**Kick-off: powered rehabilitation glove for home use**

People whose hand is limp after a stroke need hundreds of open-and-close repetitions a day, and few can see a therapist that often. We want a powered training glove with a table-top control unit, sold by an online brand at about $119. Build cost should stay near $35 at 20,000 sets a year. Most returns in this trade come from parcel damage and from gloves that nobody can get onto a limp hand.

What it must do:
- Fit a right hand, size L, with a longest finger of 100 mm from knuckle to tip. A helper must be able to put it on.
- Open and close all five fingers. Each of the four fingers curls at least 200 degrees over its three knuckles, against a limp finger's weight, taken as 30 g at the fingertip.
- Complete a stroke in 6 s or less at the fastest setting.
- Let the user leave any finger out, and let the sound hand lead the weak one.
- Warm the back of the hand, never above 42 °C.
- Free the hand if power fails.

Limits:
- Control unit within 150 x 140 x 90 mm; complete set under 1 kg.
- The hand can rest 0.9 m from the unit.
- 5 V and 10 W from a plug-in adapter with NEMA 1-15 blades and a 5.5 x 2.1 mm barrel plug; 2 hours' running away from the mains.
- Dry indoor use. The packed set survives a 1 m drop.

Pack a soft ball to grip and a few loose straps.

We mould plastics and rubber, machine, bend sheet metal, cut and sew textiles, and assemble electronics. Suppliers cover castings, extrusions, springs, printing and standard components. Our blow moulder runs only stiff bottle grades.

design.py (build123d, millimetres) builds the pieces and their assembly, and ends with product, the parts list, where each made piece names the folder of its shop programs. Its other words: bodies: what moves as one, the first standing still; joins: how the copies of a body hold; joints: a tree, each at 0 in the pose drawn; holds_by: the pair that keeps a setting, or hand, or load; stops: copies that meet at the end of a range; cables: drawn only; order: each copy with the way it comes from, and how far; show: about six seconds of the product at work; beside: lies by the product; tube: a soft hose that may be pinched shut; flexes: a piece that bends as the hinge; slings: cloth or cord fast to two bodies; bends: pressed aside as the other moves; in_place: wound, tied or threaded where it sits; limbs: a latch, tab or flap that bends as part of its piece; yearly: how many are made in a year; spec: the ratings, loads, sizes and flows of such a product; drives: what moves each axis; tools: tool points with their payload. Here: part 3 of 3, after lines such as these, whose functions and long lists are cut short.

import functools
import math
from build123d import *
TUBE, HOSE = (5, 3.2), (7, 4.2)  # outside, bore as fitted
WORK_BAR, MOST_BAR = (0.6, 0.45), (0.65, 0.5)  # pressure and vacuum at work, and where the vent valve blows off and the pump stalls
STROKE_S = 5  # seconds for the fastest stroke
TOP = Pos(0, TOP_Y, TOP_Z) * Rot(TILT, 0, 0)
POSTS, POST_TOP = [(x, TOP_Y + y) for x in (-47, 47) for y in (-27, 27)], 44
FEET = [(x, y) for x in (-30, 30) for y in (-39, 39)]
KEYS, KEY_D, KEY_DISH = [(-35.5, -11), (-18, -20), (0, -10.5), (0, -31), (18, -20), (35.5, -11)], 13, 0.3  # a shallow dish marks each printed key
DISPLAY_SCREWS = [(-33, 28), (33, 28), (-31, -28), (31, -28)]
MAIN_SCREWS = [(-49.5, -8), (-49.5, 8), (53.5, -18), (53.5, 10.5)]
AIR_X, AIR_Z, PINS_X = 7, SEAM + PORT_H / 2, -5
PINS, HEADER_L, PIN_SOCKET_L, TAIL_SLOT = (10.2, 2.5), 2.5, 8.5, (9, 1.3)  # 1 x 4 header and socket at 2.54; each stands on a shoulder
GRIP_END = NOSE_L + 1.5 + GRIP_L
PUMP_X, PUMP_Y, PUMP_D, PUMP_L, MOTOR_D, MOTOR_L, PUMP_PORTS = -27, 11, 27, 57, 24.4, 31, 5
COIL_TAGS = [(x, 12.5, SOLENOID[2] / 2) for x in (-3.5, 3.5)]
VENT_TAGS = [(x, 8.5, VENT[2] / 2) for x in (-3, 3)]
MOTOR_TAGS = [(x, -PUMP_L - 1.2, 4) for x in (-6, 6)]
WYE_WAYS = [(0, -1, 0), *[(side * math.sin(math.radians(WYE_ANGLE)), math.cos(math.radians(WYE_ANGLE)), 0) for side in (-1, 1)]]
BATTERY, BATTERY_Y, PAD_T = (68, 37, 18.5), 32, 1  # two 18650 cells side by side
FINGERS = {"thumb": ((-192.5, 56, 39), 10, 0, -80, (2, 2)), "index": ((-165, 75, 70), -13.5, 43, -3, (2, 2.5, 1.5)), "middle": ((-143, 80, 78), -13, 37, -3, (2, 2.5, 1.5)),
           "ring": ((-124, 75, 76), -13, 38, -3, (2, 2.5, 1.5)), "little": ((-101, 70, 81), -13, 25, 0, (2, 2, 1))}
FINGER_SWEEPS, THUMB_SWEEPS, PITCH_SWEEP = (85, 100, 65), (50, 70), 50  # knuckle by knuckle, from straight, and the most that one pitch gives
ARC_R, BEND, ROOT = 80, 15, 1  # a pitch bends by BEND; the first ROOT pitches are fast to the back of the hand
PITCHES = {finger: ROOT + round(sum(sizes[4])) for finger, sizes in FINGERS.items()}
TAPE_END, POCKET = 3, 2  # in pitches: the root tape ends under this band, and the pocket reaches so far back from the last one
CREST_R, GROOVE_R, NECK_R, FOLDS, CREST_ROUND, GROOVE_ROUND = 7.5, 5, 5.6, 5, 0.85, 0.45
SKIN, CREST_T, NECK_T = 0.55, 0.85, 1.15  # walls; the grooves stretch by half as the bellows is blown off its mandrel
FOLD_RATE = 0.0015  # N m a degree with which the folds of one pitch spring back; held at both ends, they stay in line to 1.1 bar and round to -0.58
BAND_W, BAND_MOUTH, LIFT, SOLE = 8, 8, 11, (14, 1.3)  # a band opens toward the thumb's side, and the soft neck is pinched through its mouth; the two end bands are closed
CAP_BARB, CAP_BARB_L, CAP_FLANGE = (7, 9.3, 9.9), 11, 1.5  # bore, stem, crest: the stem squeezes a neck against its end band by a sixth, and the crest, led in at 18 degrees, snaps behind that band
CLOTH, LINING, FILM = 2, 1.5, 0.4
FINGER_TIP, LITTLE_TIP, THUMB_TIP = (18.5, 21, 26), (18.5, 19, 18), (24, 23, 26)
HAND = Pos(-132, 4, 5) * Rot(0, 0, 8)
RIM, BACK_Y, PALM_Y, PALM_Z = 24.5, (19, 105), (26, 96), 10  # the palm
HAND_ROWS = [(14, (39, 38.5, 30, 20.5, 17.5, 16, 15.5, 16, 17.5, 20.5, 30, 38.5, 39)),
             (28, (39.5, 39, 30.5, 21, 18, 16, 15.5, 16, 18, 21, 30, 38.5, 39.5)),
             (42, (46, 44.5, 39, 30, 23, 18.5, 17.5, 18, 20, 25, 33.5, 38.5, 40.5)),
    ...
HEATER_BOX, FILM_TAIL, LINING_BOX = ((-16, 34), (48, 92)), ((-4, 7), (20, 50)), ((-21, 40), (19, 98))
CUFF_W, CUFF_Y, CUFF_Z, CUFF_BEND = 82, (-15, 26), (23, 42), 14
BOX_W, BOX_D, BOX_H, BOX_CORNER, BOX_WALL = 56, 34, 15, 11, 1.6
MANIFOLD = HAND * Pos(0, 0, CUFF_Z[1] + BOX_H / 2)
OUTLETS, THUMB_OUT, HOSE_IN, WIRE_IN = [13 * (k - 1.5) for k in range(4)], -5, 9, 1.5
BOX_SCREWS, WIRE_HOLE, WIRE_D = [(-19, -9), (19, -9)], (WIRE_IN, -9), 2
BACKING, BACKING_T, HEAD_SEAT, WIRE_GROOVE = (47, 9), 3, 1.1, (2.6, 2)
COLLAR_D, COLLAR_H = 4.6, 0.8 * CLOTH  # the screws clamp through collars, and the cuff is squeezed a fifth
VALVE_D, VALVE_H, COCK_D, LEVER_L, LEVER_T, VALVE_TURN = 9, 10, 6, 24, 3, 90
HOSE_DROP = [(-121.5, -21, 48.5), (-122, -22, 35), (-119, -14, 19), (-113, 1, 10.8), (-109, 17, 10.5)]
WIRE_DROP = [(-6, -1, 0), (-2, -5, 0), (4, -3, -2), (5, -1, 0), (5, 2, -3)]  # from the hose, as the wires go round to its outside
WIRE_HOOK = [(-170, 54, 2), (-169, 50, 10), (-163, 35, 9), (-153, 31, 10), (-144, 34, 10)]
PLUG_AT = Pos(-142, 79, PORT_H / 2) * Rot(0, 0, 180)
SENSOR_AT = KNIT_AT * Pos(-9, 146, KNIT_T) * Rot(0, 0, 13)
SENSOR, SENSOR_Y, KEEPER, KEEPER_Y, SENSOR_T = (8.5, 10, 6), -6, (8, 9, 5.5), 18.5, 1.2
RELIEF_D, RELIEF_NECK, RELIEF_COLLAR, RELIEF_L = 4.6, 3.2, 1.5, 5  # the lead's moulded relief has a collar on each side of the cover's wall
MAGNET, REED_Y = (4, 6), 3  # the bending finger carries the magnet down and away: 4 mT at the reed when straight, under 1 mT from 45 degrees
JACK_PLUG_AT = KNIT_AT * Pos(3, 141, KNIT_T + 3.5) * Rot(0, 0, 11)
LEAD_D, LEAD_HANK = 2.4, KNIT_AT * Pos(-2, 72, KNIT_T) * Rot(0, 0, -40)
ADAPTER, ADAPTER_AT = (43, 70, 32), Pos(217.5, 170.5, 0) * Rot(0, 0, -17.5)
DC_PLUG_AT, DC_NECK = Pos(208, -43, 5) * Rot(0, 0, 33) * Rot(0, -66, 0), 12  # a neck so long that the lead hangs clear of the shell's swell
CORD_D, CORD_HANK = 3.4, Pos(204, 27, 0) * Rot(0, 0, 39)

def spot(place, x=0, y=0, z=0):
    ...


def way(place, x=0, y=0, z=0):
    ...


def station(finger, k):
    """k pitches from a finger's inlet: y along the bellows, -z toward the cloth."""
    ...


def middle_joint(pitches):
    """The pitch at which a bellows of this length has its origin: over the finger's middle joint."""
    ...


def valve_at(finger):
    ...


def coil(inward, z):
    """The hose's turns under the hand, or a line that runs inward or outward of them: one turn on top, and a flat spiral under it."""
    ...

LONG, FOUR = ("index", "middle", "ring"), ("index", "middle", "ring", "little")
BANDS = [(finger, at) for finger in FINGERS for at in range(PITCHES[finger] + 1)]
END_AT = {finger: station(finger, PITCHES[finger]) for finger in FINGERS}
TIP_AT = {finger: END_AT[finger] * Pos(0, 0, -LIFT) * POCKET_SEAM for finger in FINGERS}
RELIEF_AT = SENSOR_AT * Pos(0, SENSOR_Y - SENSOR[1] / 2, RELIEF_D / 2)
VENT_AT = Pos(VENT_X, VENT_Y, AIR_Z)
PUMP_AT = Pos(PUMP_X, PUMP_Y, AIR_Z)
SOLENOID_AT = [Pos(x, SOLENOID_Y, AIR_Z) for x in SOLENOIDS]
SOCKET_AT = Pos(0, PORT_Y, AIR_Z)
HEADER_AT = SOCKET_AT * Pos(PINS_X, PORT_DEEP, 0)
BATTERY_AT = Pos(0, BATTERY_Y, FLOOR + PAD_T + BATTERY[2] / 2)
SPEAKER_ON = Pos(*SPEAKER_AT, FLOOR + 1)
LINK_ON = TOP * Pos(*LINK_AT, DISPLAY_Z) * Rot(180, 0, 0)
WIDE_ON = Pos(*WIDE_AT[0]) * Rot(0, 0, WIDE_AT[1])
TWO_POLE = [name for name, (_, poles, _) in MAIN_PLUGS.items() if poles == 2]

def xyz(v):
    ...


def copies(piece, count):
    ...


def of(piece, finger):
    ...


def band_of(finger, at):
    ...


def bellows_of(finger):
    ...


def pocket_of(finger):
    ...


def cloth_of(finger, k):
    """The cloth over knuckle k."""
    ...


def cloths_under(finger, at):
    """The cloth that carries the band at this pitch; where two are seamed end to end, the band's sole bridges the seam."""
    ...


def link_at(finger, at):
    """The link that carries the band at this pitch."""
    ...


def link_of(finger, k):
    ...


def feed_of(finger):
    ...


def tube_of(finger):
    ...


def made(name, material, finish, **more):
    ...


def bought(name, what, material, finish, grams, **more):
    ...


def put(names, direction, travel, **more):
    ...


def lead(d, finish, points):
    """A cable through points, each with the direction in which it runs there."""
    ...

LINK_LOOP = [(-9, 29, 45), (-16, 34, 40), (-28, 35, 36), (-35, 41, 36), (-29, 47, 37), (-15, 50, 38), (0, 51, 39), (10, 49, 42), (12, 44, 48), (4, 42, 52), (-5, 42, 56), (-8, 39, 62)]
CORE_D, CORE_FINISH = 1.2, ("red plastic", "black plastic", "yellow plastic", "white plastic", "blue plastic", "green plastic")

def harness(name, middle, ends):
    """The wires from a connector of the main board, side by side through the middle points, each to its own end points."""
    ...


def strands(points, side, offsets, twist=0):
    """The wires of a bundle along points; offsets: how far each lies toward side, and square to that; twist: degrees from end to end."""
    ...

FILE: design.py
def heater_wires(d=0.9):
    """The heater's two wires and its thermistor's two: from the film's tail over the wrist pad, through the manifold, and along the hose to the plug."""
    # They lie outside the hose's turns, and so are a tenth longer than it: the braided hose takes a pull. A thin sleeve, left out here, holds them to it
    under = CUFF_Z[1] - COLLAR_H - WIRE_GROOVE[1] / 2
    route = [spot(HAND, WIRE_IN, 2, under - 0.3), spot(HAND, WIRE_IN, -5.5, under), spot(HAND, WIRE_IN, -8.4, under + 1.3), spot(HAND, *WIRE_HOLE, 43.5),
             spot(MANIFOLD, WIRE_IN, -9.4, -2.4), spot(MANIFOLD, WIRE_IN, -12, -0.1), spot(MANIFOLD, WIRE_IN, -BOX_D / 2 + 1.5), spot(MANIFOLD, WIRE_IN, -BOX_D / 2 - 2),
             *[Vector(p) + Vector(beside) for p, beside in zip(HOSE_DROP, WIRE_DROP)], *coil(-4.5, WIRE_D / 2 + 0.1), *WIRE_HOOK,
             spot(PLUG_AT, 0, GRIP_END + 5), spot(PLUG_AT, 0, GRIP_END), spot(PLUG_AT, 0, GRIP_END - 7)]
    bundle = strands(route, way(HAND, x=1), [(i * d / 2, j * d / 2) for i in (-1, 1) for j in (-1, 1)])
    tail = RIM + HAND_ROWS[0][1][6] - CLOTH - FILM / 2
    return [lead(d, "black rubber", [*[spot(HAND, WIRE_IN + 2 * (k - 1.5), y, z) for y, z in ((FILM_TAIL[1][0] + 1, tail), (BACK_Y[0] - 2, tail + 0.1))], *wire,
                                     *[spot(PLUG_AT, -PINS_X + 2.54 * (k - 1.5), PIN_SOCKET_L + y) for y in (7, 2.5)]]) for k, wire in enumerate(bundle)]


def hank(place, length, width, turns, d):
    """A cord folded to and fro about place, in loops that lie in and on one another."""
    points = []
    for turn in range(turns):
        layer, inner = divmod(turn, 2)
        wide, long, waist = width / 2 - d * (0.5 + 1.1 * inner + 0.3 * layer), length / 2 - d * (0.5 + 1.2 * inner + 1.5 * layer), d * (1.55 - inner)
        half = [(waist, 0), (0.95 * wide, 0.5 * long), (wide, 0.8 * long), (0.7 * wide, long - 0.3 * wide), (0, long), (-0.7 * wide, long - 0.3 * wide), (-wide, 0.8 * long), (-0.95 * wide, 0.5 * long)]
        points += [spot(place, side * x, side * y, d * (0.5 + layer)) for side in (1, -1) for x, y in half]
    return points + [spot(place, 1.6 * d, 0, d * (0.5 + turns // 2))]


def twist_tie(place, turns, d):
    w, h = 2.1 * d + 0.7, d * (turns // 2 + 0.3) + 0.7
    return lead(1.4, "black plastic", [spot(place, x, 0.5 * k - 2, z) for k, (x, z) in enumerate([(-w, 0.8), (-w, 0.7 * h), (-0.5 * w, h), (0.5 * w, h + d / 2), (w + d / 4, h), (w, 0.8)])])


ORANGE, BLACK, WHITE, ORANGE_CLOTH, BLACK_CLOTH = "#ff8f0a plastic", "black plastic", "white plastic", "#ff9214", "#16161a"
PUMP = "diaphragm air and vacuum pump with 370 motor, 3.7 V 1.7 W (3 to 5 V), 2.5 L/min, +80 / -50 kPa"
ADAPTER_UNIT = "plug-in power adapter 100-240 V to 5 V 2 A, NEMA 1-15, with lead and angled 5.5 x 2.1 plug"
TUBES = ("Suction tube", "Pressure tube", "Left wye tube", "Right wye tube", "Socket tube", "Vent tube")
PISTON = math.pi * ((CREST_R - CREST_T + GROOVE_R) / 2) ** 2  # the bellows' working area
ARM = LIFT + CLOTH / 2  # from the bellows' axis to the middle of the cloth, where a finger bends
TORQUE_PER_BAR = 0.1 * PISTON * ARM / 1000
LAST = {finger: len(sizes[4]) for finger, sizes in FINGERS.items()}
FREE = {(finger, k + 1): pitches for finger, sizes in FINGERS.items() for k, pitches in enumerate(sizes[4])}  # knuckle k of a finger, and the pitches that bend for it
PIVOTS = {finger: (ROOT + 0.5, middle_joint(PITCHES[finger]), PITCHES[finger] - 0.5)[:LAST[finger]] for finger in FINGERS}
SWEEP = {(finger, k): min((FINGER_SWEEPS if finger in FOUR else THUMB_SWEEPS)[k - 1], PITCH_SWEEP * FREE[finger, k]) for finger, k in FREE}
RANGE = {knuckle: [-BEND * FREE[knuckle], SWEEP[knuckle] - BEND * FREE[knuckle]] for knuckle in FREE}
OPEN = {finger: (-20, -BEND * sizes[4][1], -BEND * sizes[4][-1]) for finger, sizes in FINGERS.items()}
GRASP = {"thumb": (2, 6), "index": (0, 16, 14), "middle": (-1, 22, 18), "ring": (-2, 26, 22), "little": (1, 30, 22)}
PINCH = ("thumb", "index")
UP_Z, DOWN_Z, FORWARD, BACK = (0, 0, 1), (0, 0, -1), (0, 1, 0), (0, -1, 0)
OUT, IN = way(TOP, z=1), way(TOP, z=-1)


def torque(knuckle, bars):
    """What a knuckle's share of the bellows has left, beyond its own spring, at the end of the weaker of its two strokes."""
    push, pull = (bar * TORQUE_PER_BAR for bar in bars)
    rate, (straight, curled) = FOLD_RATE / FREE[knuckle], RANGE[knuckle]
    return round(min(push - rate * curled, pull + rate * straight), 3)


def hinge(finger, k):
    pivot = station(finger, PIVOTS[finger][k - 1])
    return {"name": link_of(finger, k), "at": xyz(spot(pivot, z=-ARM)), "axis": xyz(way(pivot, x=-1)), "range": RANGE[finger, k]}


def folds_of(finger, k):
    """What bends at knuckle k: the bellows, or its part beyond the middle joint."""
    return bellows_of(finger) if k == 1 else link_of(finger, 2)


def carried(finger, k):
    """The bands and the cloth of link k; the last link has the cap and the pocket too."""
    tip = [of("Tip cap", finger), pocket_of(finger)] * (k == LAST[finger])
    return [band_of(f, at) for f, at in BANDS if f == finger and link_at(f, at) == k] + [cloth_of(finger, k)] + tip


def pressed_folds(finger):
    """The folds over the middle and the last joint close up against the bands beside them, and the pocket's soft mouth folds under its band."""
    bellows, beyond, middle, last = bellows_of(finger), link_of(finger, 2), int(PIVOTS[finger][1]), PITCHES[finger]
    tip = [[beyond, band_of(finger, last)], [beyond, of("Tip cap", finger)], [pocket_of(finger), band_of(finger, last - POCKET)]] if finger in FOUR else []
    return [[beyond, band_of(finger, middle)], [bellows, band_of(finger, middle + 1)], *tip]


def driven_by(finger, k):
    return {1: [band_of(finger, ROOT), bellows_of(finger)], 2: [bellows_of(finger), link_of(finger, 2)], 3: [link_of(finger, 2), band_of(finger, PITCHES[finger])]}[k]


def pose(angles, fingers=FINGERS):
    return {link_of(finger, k): angles[finger][k - 1] for finger, k in FREE if finger in fingers}


def strip_steps(finger):
    """A finger's cloths are seamed end to end."""
    return [{"put": [cloth_of(finger, 1)]}] + [put(cloth_of(finger, k), way(END_AT[finger], z=1), 25) for k in range(2, LAST[finger] + 1)]


def finger_steps(finger):
    """Its bands are sewn on like buttons, and its pocket along the skirt. The bellows is bowed, tucked into the two end bands and pinched into the others;
    the caps are wetted with alcohol and pressed home, while a fork backs the first fold."""
    inlet = station(finger, 0)
    return [*[put(band_of(f, at), way(station(f, at), z=1), 25) for f, at in BANDS if f == finger], put(pocket_of(finger), way(TIP_AT[finger], z=-1), 15),
            put(bellows_of(finger), way(inlet, x=-1), 40), put(of("Tip cap", finger), way(END_AT[finger], y=1), 30),
            {"put": [of("Inlet cap", finger)], "path": [xyz(way(inlet, y=-CAP_BARB_L)), xyz(way(inlet, z=40))]}]


def valve_steps(finger):
    valve = valve_at(finger)
    return [{"group": f"{finger} rotor", "steps": [{"put": [of("Valve lever", finger)]}, put(of("Valve seal", finger), way(valve, z=-1), 15)]},
            {"put": [of("Valve body", finger)]}, put(f"@{finger} rotor", way(valve, z=1), 20), put(of("Valve cap", finger), way(valve, z=-1), 10),
            put(tube_of(finger), way(valve, y=1), 20)]


product = {
    "name": "Pneumatic hand rehabilitation glove with pump unit",
    "yearly": 20000,
    "pieces": {
        **made("Base", "ABS", ORANGE), **made("Shell", "ABS", ORANGE), **made("Panel", "PC", BLACK), **made("Light mask", "ABS", WHITE),
        **made("Display board", "FR4", "black"), **made("Main board", "FR4", "green"),
        **made("Glove socket", "ABS", BLACK), **made("Pump clamp", "ABS", BLACK),
        **made("Pump sleeve", "foam", "dark grey"), **made("Valve pad", "foam", "dark grey"), **made("Battery pad", "foam", "dark grey"), **made("Small pad", "foam", "dark grey"),
        **made("Hand back", "fabric", BLACK_CLOTH), **made("Lining", "fabric", BLACK_CLOTH), **made("Wrist tab", "fabric", BLACK_CLOTH), **made("Palm", "fabric", BLACK_CLOTH),
        **made("Heel strap", "fabric", BLACK_CLOTH), **made("Web strap", "fabric", BLACK_CLOTH), **made("Cuff", "fabric", BLACK_CLOTH), **made("Wrist pad", "fabric", BLACK_CLOTH),
        **made("Wrist strap", "fabric", BLACK_CLOTH), **made("Wrist flap", "fabric", BLACK_CLOTH), **made("Root tape", "fabric", BLACK_CLOTH),
        **made("Finger panel", "fabric", ORANGE_CLOTH), **made("Little panel", "fabric", ORANGE_CLOTH),
        **made("Tip panel", "fabric", ORANGE_CLOTH), **made("Little tip panel", "fabric", ORANGE_CLOTH), **made("Thumb panel", "fabric", ORANGE_CLOTH),
        **made("Finger pocket", "fabric", ORANGE_CLOTH), **made("Little pocket", "fabric", ORANGE_CLOTH), **made("Thumb pocket", "fabric", ORANGE_CLOTH),
        **made("Bellows", "silicone", "black rubber", flexible=True), **made("Little bellows", "silicone", "black rubber", flexible=True),
        **made("Thumb bellows", "silicone", "black rubber", flexible=True),
        **made("Band", "acetal (POM)", BLACK), **made("End band", "acetal (POM)", BLACK), **made("Inlet cap", "HDPE", BLACK), **made("Tip cap", "HDPE", BLACK),
        **made("Valve body", "acetal (POM)", WHITE), **made("Valve lever", "acetal (POM)", WHITE), **made("Valve cap", "acetal (POM)", WHITE),
        **made("Valve seal", "silicone", "#e6e6e0 rubber"),
        **made("Manifold base", "ABS", BLACK), **made("Manifold lid", "ABS", BLACK), **made("Backing plate", "ABS", BLACK),
        **made("Distributor", "ABS", BLACK), **made("Distributor back", "ABS", BLACK), **made("Plug nose", "ABS", BLACK), **made("Plug grip", "ABS", BLACK),
        **made("Ball half", "TPE", "#ff6a14 plastic"), **made("Sensor cover", "ABS", BLACK), **made("Magnet cover", "ABS", BLACK),
        **made("Narrow strap", "fabric", "#2c2c33"), **made("Narrow hook tab", "fabric", BLACK_CLOTH), **made("Wide strap", "fabric", "#2c2c33"),
        **made("Wide hook tab", "fabric", BLACK_CLOTH), **made("Strap sleeve", "fabric", ORANGE_CLOTH),
        **{name: {"bought": "TAPPING 2.9x9.5"} for name in ("Shell screw", "Board screw", "Clamp screw")},
        "Display screw": {"bought": "TAPPING 2.2x6.5"}, "Manifold screw": {"bought": "TAPPING 2.2x9.5"},
        "Foot": {"bought": "FOOT 10x3"}, "Plug seal": {"bought": "ORING 3.8x1"}, "Magnet": {"bought": "MAGNET 4x6"},
        **{name: {"bought": f"cable tie 2.5 x 100 ({name.lower()})", "material": "PA6", "finish": BLACK} for name in ("Hose tie", "Wire tie")},
        **bought("Pump head", PUMP, "ABS", WHITE, 22), **bought("Pump motor", PUMP, "steel", "zinc steel", 42),
        **bought("Suction valve", "3/2 solenoid air valve, normally open, 3.7 V 0.6 W (3 to 5 V)", "steel", "zinc steel", 16),
        **bought("Pressure valve", "3/2 solenoid air valve, normally closed, 3.7 V 0.6 W (3 to 5 V)", "steel", "zinc steel", 16),
        **bought("Vent valve", "2/2 solenoid vent and relief valve, normally open, blows off at 65 kPa, 3.7 V 0.3 W (3 to 5 V)", "steel", "zinc steel", 10),
        **bought("Wye", "barbed Y connector for 3 mm tube", "acetal (POM)", WHITE, 0.4),
        **{name: {"bought": f"silicone tube 3 x 5 ({name.lower()})", "material": "silicone", "finish": "#e6e6e0 rubber", "tube": TUBE[0]} for name in TUBES},
        **{copy[:-2]: {"bought": f"silicone tube 3 x 5 ({copy[:-2].lower()})", "material": "silicone", "finish": "black rubber", "tube": TUBE[0]} for finger in FINGERS for copy in (feed_of(finger), tube_of(finger))},
        "Hose": {"bought": "braided silicone hose 4 x 7", "material": "silicone", "finish": "black rubber", "tube": HOSE[0]},
        **bought("Battery", "lithium-ion pack 3.7 V 4000 mAh, two 18650 cells with protection board and thermistor", "PVC", "blue plastic", 94),
        **bought("Speaker", "speaker 28 mm 8 ohm 0.5 W", "steel", "zinc steel", 6),
        **bought("Touch spring", "touch key spring 9 x 9, 0.5 wire", "spring steel", "nickel", 0.3, flexible=True),
        **bought("DC socket", "DC socket 5.5 x 2.1 for boards, 3 A", "PBT-GF30", BLACK, 1.5), **bought("Mirror socket", "3.5 mm jack socket for boards", "PBT-GF30", BLACK, 0.6),
        **{f"Connector {n}-pole": {"bought": f"JST PH {n}-pole side-entry socket with keyed plug, 2 A", "material": "PA6", "finish": WHITE, "grams": (n + 2) / 10} for n in (2, 3, 4, 6)},
        **bought("Pin header", "pin header 1 x 4, 2.54 pitch, 3 A", "PBT-GF30", BLACK, 0.3), **bought("Pin socket", "pin socket 1 x 4, 2.54 pitch, 3 A", "PBT-GF30", BLACK, 0.4),
        **bought("Heating film", "graphene heating film 5 V 3.5 W with thermistor and electronic cut-out with its own sensor, opens at 41 C +/- 1", "PET", "dark grey", 2, flexible=True),
        **bought("Mirror glove", "knitted stretch glove, size L", "fabric", BLACK_CLOTH, 24),
        **bought("Reed switch", "encapsulated reed switch 14 mm, 10 W, normally open, closes at 2.5 mT and opens at 1.5 mT", "ABS", BLACK, 0.4),
        **bought("Jack plug", "moulded 3.5 mm mono jack plug with lead", "PVC", BLACK, 3), **bought("Lead relief", "strain relief, moulded on the 2.4 mm lead", "PVC", BLACK, 0.1),
        **bought("Adapter", ADAPTER_UNIT, "PC-ABS V0", BLACK, 72), **bought("Adapter blade", ADAPTER_UNIT, "brass", "nickel", 1.2),
        **bought("DC plug", ADAPTER_UNIT, "PVC", BLACK, 3), **bought("DC barrel", ADAPTER_UNIT, "brass", "nickel", 1.5),
    },
    "bodies": {
        "frame": [],
        **{link_of(f, k): [bellows_of(f)] * (k == 1) + carried(f, k) for f, k in FREE if k != 2},
        **{f"{f} valve": [of("Valve lever", f), of("Valve seal", f), of("Valve cap", f)] for f in FINGERS},
    },
    "joins": [
        ["Panel-1", "Shell-1", "glue"], ["Light mask-1", "Display board-1", "glue"], ["Speaker-1", "Base-1", "glue"], ["Pin header-1", "Glove socket-1", "glue"],
        ["Battery pad-1", "Base-1", "glue"], ["Battery-1", "Battery pad-1", "glue"], ["Valve pad-1", "Base-1", "glue"],
        ["Suction valve-1", "Valve pad-1", "glue"], ["Pressure valve-1", "Valve pad-1", "glue"], ["Pump sleeve-1", "Pump motor-1", "glue"],
        *[[copy, "Base-1", "glue"] for copy in copies("Foot", len(FEET)) + copies("Small pad", 2)], ["Vent valve-1", "Small pad-1", "glue"],
        *[[f"{name} valve-1", "Base-1", "snap"] for name in ("Suction", "Pressure", "Vent")],
        *[[copy, "Display board-1", "solder"] for copy in copies("Touch spring", len(KEYS)) + ["Connector 6-pole-2"]],
        *[[copy, "Main board-1", "solder"] for copy in copies("Connector 2-pole", len(TWO_POLE)) + ["Connector 3-pole-1", "Connector 4-pole-1", "Connector 6-pole-1", "DC socket-1", "Mirror socket-1"]],
        *[[hose, end, "press"] for hose, *ends in (("Suction tube-1", "Pump head-1", "Suction valve-1"), ("Pressure tube-1", "Pump head-1", "Pressure valve-1"),
                                                   ("Left wye tube-1", "Suction valve-1", "Wye-1"), ("Right wye tube-1", "Pressure valve-1", "Wye-1"),
                                                   ("Socket tube-1", "Wye-1", "Glove socket-1"), ("Vent tube-1", "Glove socket-1", "Vent valve-1"),
                                                   ("Hose-1", "Distributor back-1", "Plug grip-1")) for end in ends],
        *[[hose, end, "press"] for f in FINGERS for hose, end in ((feed_of(f), "Distributor back-1" if f == "thumb" else "Distributor-1"), (feed_of(f), of("Valve body", f)),
                                                                   (tube_of(f), of("Valve body", f)), (tube_of(f), of("Inlet cap", f)))],
        # Tab, straps and wrist strap are each sewn at one end and hook on at the other, so the glove opens flat along the thumb's side and under the wrist
        *[[copy, "Hand back-1", "sew"] for copy in ["Cuff-1", "Palm-1", "Heel strap-1", "Web strap-1"] + copies("Root tape", len(FINGERS))], ["Wrist tab-1", "Palm-1", "sew"],
        *[[copy, "Cuff-1", "sew"] for copy in ("Wrist strap-1", "Wrist flap-1")], ["Wide hook tab-3", "Wrist strap-1", "sew"],
        ["Heating film-1", "Hand back-1", "glue"], ["Lining-1", "Heating film-1", "glue"], ["Wrist pad-1", "Cuff-1", "glue"],  # bonded after the last stitch: no needle comes near the heater or its wires
        *[[band_of(f, at), cloth, "sew"] for f, at in BANDS for cloth in cloths_under(f, at)],
        *[[band_of(f, at), folds_of(f, max(link_at(f, at), 1)), "snap"] for f, at in BANDS],
        *[[of("Inlet cap", f), bellows_of(f), "snap"] for f in FINGERS], *[[of("Tip cap", f), folds_of(f, LAST[f]), "snap"] for f in FINGERS],
        *[[of(cap, f), band_of(f, at), "press"] for f in FINGERS for cap, at in (("Inlet cap", 0), ("Tip cap", PITCHES[f]))],
        *[[cloth_of(f, k - 1), cloth_of(f, k), "sew"] for f, k in FREE if k > 1], *[[pocket_of(f), cloth_of(f, LAST[f]), "sew"] for f in FINGERS],
        *[[of(piece, f), of("Valve lever", f), how] for f in FINGERS for piece, how in (("Valve seal", "press"), ("Valve cap", "weld"))], ["Hose tie-1", "Hose-1", "clamp"],
        ["Distributor back-1", "Distributor-1", "weld"], ["Plug nose-1", "Plug grip-1", "weld"], ["Pin socket-1", "Plug nose-1", "glue"], ["Ball half-1", "Ball half-2", "weld"],
        ["Sensor cover-1", "Mirror glove-1", "sew"], ["Magnet cover-1", "Mirror glove-1", "glue"], ["Reed switch-1", "Sensor cover-1", "glue"], ["Magnet-1", "Magnet cover-1", "glue"],
        *[[f"Narrow hook tab-{k + 1}", f"Narrow strap-{k // 2 + 1}", "sew"] for k in range(4)],
        *[[copy, "Wide strap-1", "sew"] for copy in copies("Wide hook tab", 2) + ["Strap sleeve-1"]],
    ],
    "limbs": [{**hinge(f, 2), "of": bellows_of(f), "box": [[-2 * CREST_R, 0, -ARC_R], [2 * CREST_R, ARC_R, 2 * CREST_R]], "with": carried(f, 2)} for f in FINGERS],
    "joints": [
        *[{**hinge(f, k), "type": "hinge", "on": link_of(f, k - 1), "moves": link_of(f, k), "flexes": folds_of(f, k)} for f, k in FREE if k != 2],
        *[{"name": f"{f} valve", "type": "hinge", "on": "frame", "moves": f"{f} valve", "at": xyz(spot(valve_at(f))), "axis": xyz(way(valve_at(f), z=1)),
           "range": [0, VALVE_TURN], "holds_by": [of("Valve seal", f), of("Valve body", f)]} for f in FINGERS],
    ],
    "stops": [{"joint": f"{f} valve", "at": end, "between": [of("Valve lever", f), of("Valve body", f)]} for f in FINGERS for end in (0, VALVE_TURN)],
    "slings": [[cloth_of(f, k), link_of(f, k - 1), link_of(f, k)] for f, k in FREE],

    "bends": [*[pair for f in FINGERS for pair in pressed_folds(f)], ["Hand back-1", band_of("little", ROOT + 1)]],  # the back's soft edge follows the little finger's knuckle
    "drives": [{"joint": link_of(f, k), "by": driven_by(f, k), "rated": torque((f, k), WORK_BAR), "peak": torque((f, k), MOST_BAR),
                "speed": round(SWEEP[f, k] / STROKE_S, 1)} for f, k in FREE],
    "tools": [{"on": of("Tip cap", f), "at": xyz(spot(END_AT[f], y=FINGER_TIP[2] / 2, z=-LIFT - CLOTH)), "payload_kg": 0.03} for f in FINGERS],
    # Rails: +5V, 2 A from the adapter through the fuse and a switch that stays open on a reversed plug or above 5.7 V.
    # VSYS, 4.4 V from it or 3.7 V from the battery, which takes 0.4 A between sessions. +3V3, 0.1 A from the regulator.
    # VDRIVE is VSYS behind a P-channel switch that the controller holds on. The power key, a reset or a flat battery opens it: pump, valves and heater stop.
    # The vent valve, 0.1 A, lies straight across VDRIVE: without power it opens the glove's line to the room, against pressure or vacuum, and with power it limits the pressure.
    # Pump 0.55 A, suction and pressure valve 0.2 A each, heater 0.65 A behind a resetting fuse: one MOSFET and one pair of wires each; the heater's pair and its thermistor's go on through the wide plug.
    # Heat levels 34, 36 and 38 C, for 20 minutes. The film's cut-out lies in the heater's pair and is fed by it. Speaker: across the voice chip's bridge, on VSYS. Battery thermistor: charger. Reed switch: mirror socket, to the controller.
    # Display and keys: I2C through the 6-wire link, pin 1 to pin 1.
    "cables": [
        *harness("pump", [(PUMP_X - 1, -36, 45.5), (PUMP_X, -44, 42)], [[spot(PUMP_AT, 0.8 * x, y - 3.5, z + 6), spot(PUMP_AT, x, y - 2.5, z + 2), spot(PUMP_AT, x, y - 0.6, z + 0.4)] for x, y, z in MOTOR_TAGS]),
        *harness("glove", [(-12, -34, 44), (-8, -38, 35)], [[spot(HEADER_AT, 2.54 * (k - 1.5), 14, 0.8), spot(HEADER_AT, 2.54 * (k - 1.5), 5.5)] for k in range(4)]),
        *[wire for name, at in zip(("suction", "pressure"), SOLENOID_AT) for wire in harness(name, [spot(at, 0, -30, 16.5), spot(at, 0, -26, 12.8)],
                                                                                              [[spot(at, x, -10, 12.5), spot(at, x, y - 8, z + 3), spot(at, x, y - 0.2, z + 1.4)] for x, y, z in COIL_TAGS])],
        *harness("vent", [(27, -33, 45), (29, -34, 40)], [[spot(VENT_AT, x, -2, z + 3.5), spot(VENT_AT, x, y - 5, z + 3), spot(VENT_AT, x, y - 0.2, z + 1.4)] for x, y, z in VENT_TAGS]),
        *harness("speaker", [(39.5, -31.5, 42), (41.5, -26, 27)], [[spot(SPEAKER_ON, x, -15, 10), spot(SPEAKER_ON, x, -9, 4.2)] for x in (-2, 2)]),
        *harness("battery", [(28, 28, 43), (26, 32, 33)], [[spot(BATTERY_AT, 26 - x, 0, BATTERY[2] / 2)] for x in (-2, 0, 2)]),
        *harness("link", [], [[*strand, spot(LINK_ON, x, -8.4, 2.6), spot(LINK_ON, x, -6.4, 2.6)]
                              for x, strand in zip(range(-5, 6, 2), strands(LINK_LOOP, Vector(-1, 0, 0), [(i * CORE_D, j * CORE_D) for i in (-1, 0, 1) for j in (-0.5, 0.5)], 180))]),
        *heater_wires(),
        lead(LEAD_D, "black rubber", [spot(SENSOR_AT, 0, REED_Y - 7, 3), spot(RELIEF_AT, y=SENSOR_T + RELIEF_COLLAR), spot(RELIEF_AT, y=-RELIEF_L), spot(SENSOR_AT, 0, -35, 1.4), *hank(LEAD_HANK, 88, 26, 4, LEAD_D),
                                      spot(JACK_PLUG_AT, 0, -30, 1), spot(JACK_PLUG_AT, 0, -8)]),
        lead(CORD_D, "black rubber", [spot(ADAPTER_AT, 0, -ADAPTER[1] / 2 - 18, ADAPTER[2] / 2 + 5), spot(ADAPTER_AT, 0, -ADAPTER[1] / 2 - 30, 18), (199, 84, 4), (214, 56, 3), (218, 34, 2), (214, 24, 2),
                                      *hank(CORD_HANK, 112, 32, 4, CORD_D), (195, 43, 11), (181, 39, 9), (176, 17, 3), spot(DC_PLUG_AT, 0, 42), spot(DC_PLUG_AT, 0, 29)]),
        twist_tie(LEAD_HANK, 4, LEAD_D), twist_tie(CORD_HANK, 4, CORD_D),
    ],
    "order": [
        {"put": ["Base-1"]},
        put(["Speaker-1", "Battery pad-1", "Valve pad-1", "Small pad-1"], UP_Z, 60), {"put": ["Small pad-2"], "path": [[0, -3, 0], [0, 0, 60]]}, put("Battery-1", UP_Z, 60),
        {"group": "socket", "steps": [{"put": ["Glove socket-1"]}, put("Pin header-1", BACK, 20), put("Vent tube-1", (1, 0, 0), 20), put("Vent valve-1", FORWARD, 20)]},
        {"group": "air set", "steps": [
            {"put": ["Wye-1"]}, put("Left wye tube-1", WYE_WAYS[1], 20), put("Right wye tube-1", WYE_WAYS[2], 20), put("Socket tube-1", BACK, 20),
            put(["Suction valve-1", "Pressure valve-1"], FORWARD, 30), put(["Pump head-1", "Pump motor-1"], (-1, 0, 0), 40), put("Pump sleeve-1", BACK, 40),
            put(["Suction tube-1"], FORWARD, 30), put(["Pressure tube-1"], FORWARD, 40), put("@socket", BACK, 40)]},
        put("@air set", UP_Z, 70), put("Pump clamp-1", UP_Z, 40), put(copies("Clamp screw", 2), UP_Z, 30),
        {"group": "display", "steps": [{"put": ["Display board-1"]}, put(["Light mask-1", *copies("Touch spring", len(KEYS))], OUT, 20), put("Connector 6-pole-2", IN, 20)]},
        {"group": "face", "steps": [{"put": ["Panel-1"]}, put("@display", IN, 30), put(copies("Display screw", len(DISPLAY_SCREWS)), IN, 20)]},
        {"group": "controller", "steps": [{"put": ["Main board-1"]}, put([*copies("Connector 2-pole", len(TWO_POLE)), "Connector 3-pole-1", "Connector 4-pole-1", "Connector 6-pole-1",
                                                                           "DC socket-1", "Mirror socket-1"], UP_Z, 20)]},
        put("@controller", UP_Z, 40), put(copies("Board screw", len(MAIN_SCREWS)), UP_Z, 30),
        {"group": "top", "steps": [{"put": ["Shell-1"]}, put("@face", UP_Z, 40)]},
        put("@top", UP_Z, 70), put(copies("Shell screw", len(POSTS)), DOWN_Z, 60), put(copies("Foot", len(FEET)), DOWN_Z, 10),
        *[{"group": f"{f} strip", "steps": strip_steps(f)} for f in FINGERS],
        *[{"group": f"{f} tap", "steps": valve_steps(f)} for f in FINGERS],
        {"group": "air harness", "steps": [  # every tube is pushed on along its barb, before the manifold's base goes round them
            {"put": ["Distributor-1"]}, put("Distributor back-1", way(HAND, y=-1), 20), put("Hose-1", way(HAND, y=-1), 150), put(feed_of("thumb"), way(HAND, y=-1), 40),
            *[put(feed_of(f), way(HAND, y=1), 20) for f in FOUR], *[put(f"@{f} tap", way(valve_at(f), y=1), 30) for f in FINGERS], put("Manifold base-1", DOWN_Z, 12)]},
        {"group": "plug", "steps": [{"put": ["Plug grip-1"]}, put("Plug seal-1", way(PLUG_AT, y=-1), 10), put("Wire tie-2", way(PLUG_AT, y=-1), 35),
                                    {"group": "nose", "steps": [{"put": ["Plug nose-1"]}, put("Pin socket-1", way(PLUG_AT, y=-1), 20)]}, put("@nose", way(PLUG_AT, y=-1), 30)]},
        {"group": "glove", "steps": [  # all flat seams are sewn before a band is on, and the heater is bonded in after the last stitch
            {"put": ["Hand back-1"]}, put("Wrist tab-1", way(HAND, 1, 0, 1).normalized(), 40), put("Palm-1", DOWN_Z, 30),
            put("Heel strap-1", way(HAND, -1, 0, -1).normalized(), 30), put("Web strap-1", DOWN_Z, 50), put("Cuff-1", UP_Z, 40), put("Wrist flap-1", way(HAND, y=-1), 50),
            {"group": "wrist", "steps": [{"put": ["Wrist strap-1"]}, put("Wide hook tab-3", UP_Z, 10)]}, put("@wrist", way(HAND, y=-1), 50),
            *[put(f"@{f} strip", way(station(f, 1), z=1), 60) for f in reversed(FINGERS)], *[step for f in reversed(FINGERS) for step in finger_steps(f)],
            put("Heating film-1", DOWN_Z, 60), put("Lining-1", DOWN_Z, 60),
            put("@air harness", way(HAND, y=-1), 160), put("@plug", way(PLUG_AT, y=-1), 60), {"put": ["Hose tie-1", "Wire tie-1"], "in_place": "tied"},
            put("Manifold lid-1", UP_Z, 30), put("Backing plate-1", DOWN_Z, 15), put(copies("Manifold screw", 2), DOWN_Z, 15), put("Wrist pad-1", way(HAND, y=-1), 40)]},
        put("@glove", UP_Z, 120),
        {"group": "ball", "steps": [{"put": ["Ball half-2"]}, put("Ball half-1", UP_Z, 40)]}, put("@ball", UP_Z, 100),
        {"group": "sensor", "steps": [{"put": ["Sensor cover-1"]}, put("Reed switch-1", DOWN_Z, 10)]},
        {"group": "keeper", "steps": [{"put": ["Magnet cover-1"]}, put("Magnet-1", DOWN_Z, 10)]},
        put("Mirror glove-1", UP_Z, 100), put("Lead relief-1", UP_Z, 100), put("@sensor", UP_Z, 100), put("@keeper", UP_Z, 100), put("Jack plug-1", UP_Z, 100),
        put(copies("Narrow strap", 2), UP_Z, 100), put(copies("Narrow hook tab", 4), UP_Z, 100),
        {"group": "wide strap", "steps": [{"put": ["Wide strap-1"]}, put("Strap sleeve-1", way(WIDE_ON, y=-1), 140), put(copies("Wide hook tab", 2), UP_Z, 20)]}, put("@wide strap", UP_Z, 100),
        put(["Adapter-1", *copies("Adapter blade", 2), "DC plug-1", "DC barrel-1"], UP_Z, 100),
    ],
    "show": [
        {"move": pose(OPEN), "seconds": 0.8}, {"move": pose(GRASP), "seconds": 1.4}, {"move": pose(OPEN), "seconds": 1},
        {"move": {f"{f} valve": VALVE_TURN for f in FINGERS if f not in PINCH}, "seconds": 0.5},
        {"move": pose(GRASP, PINCH), "seconds": 1.1}, {"move": pose(OPEN, PINCH), "seconds": 0.8},
        {"move": {f"{f} valve": 0 for f in FINGERS}, "seconds": 0.3}, {"move": pose(dict.fromkeys(FINGERS, (0, 0, 0))), "seconds": 0.7},
    ],
    "beside": ["Wide strap-1", "Strap sleeve-1", *copies("Wide hook tab", 2), *copies("Ball half", 2), *copies("Narrow strap", 2), *copies("Narrow hook tab", 4)],
    "spec": {
        "grams": 800,
        "volts": 5, "watts": 10, "run_hours": 2, "hot": {"Heating film-1": 42},
        "flows": [
            {"of": "air", "bar": WORK_BAR[0], "in": xyz(spot(PUMP_AT, -PUMP_PORTS, 3)), "out": xyz(spot(SOCKET_AT, AIR_X, 3)), "bore": 1.5},
            *[{"of": "air", "bar": WORK_BAR[0], "in": xyz(spot(PLUG_AT, -AIR_X, 5)), "out": xyz(spot(END_AT[f], y=4)),
               "open": {f"{f} valve": 0}, "shut": {f"{f} valve": VALVE_TURN}, "bore": 1.5} for f in FINGERS],
        ],
    },
}
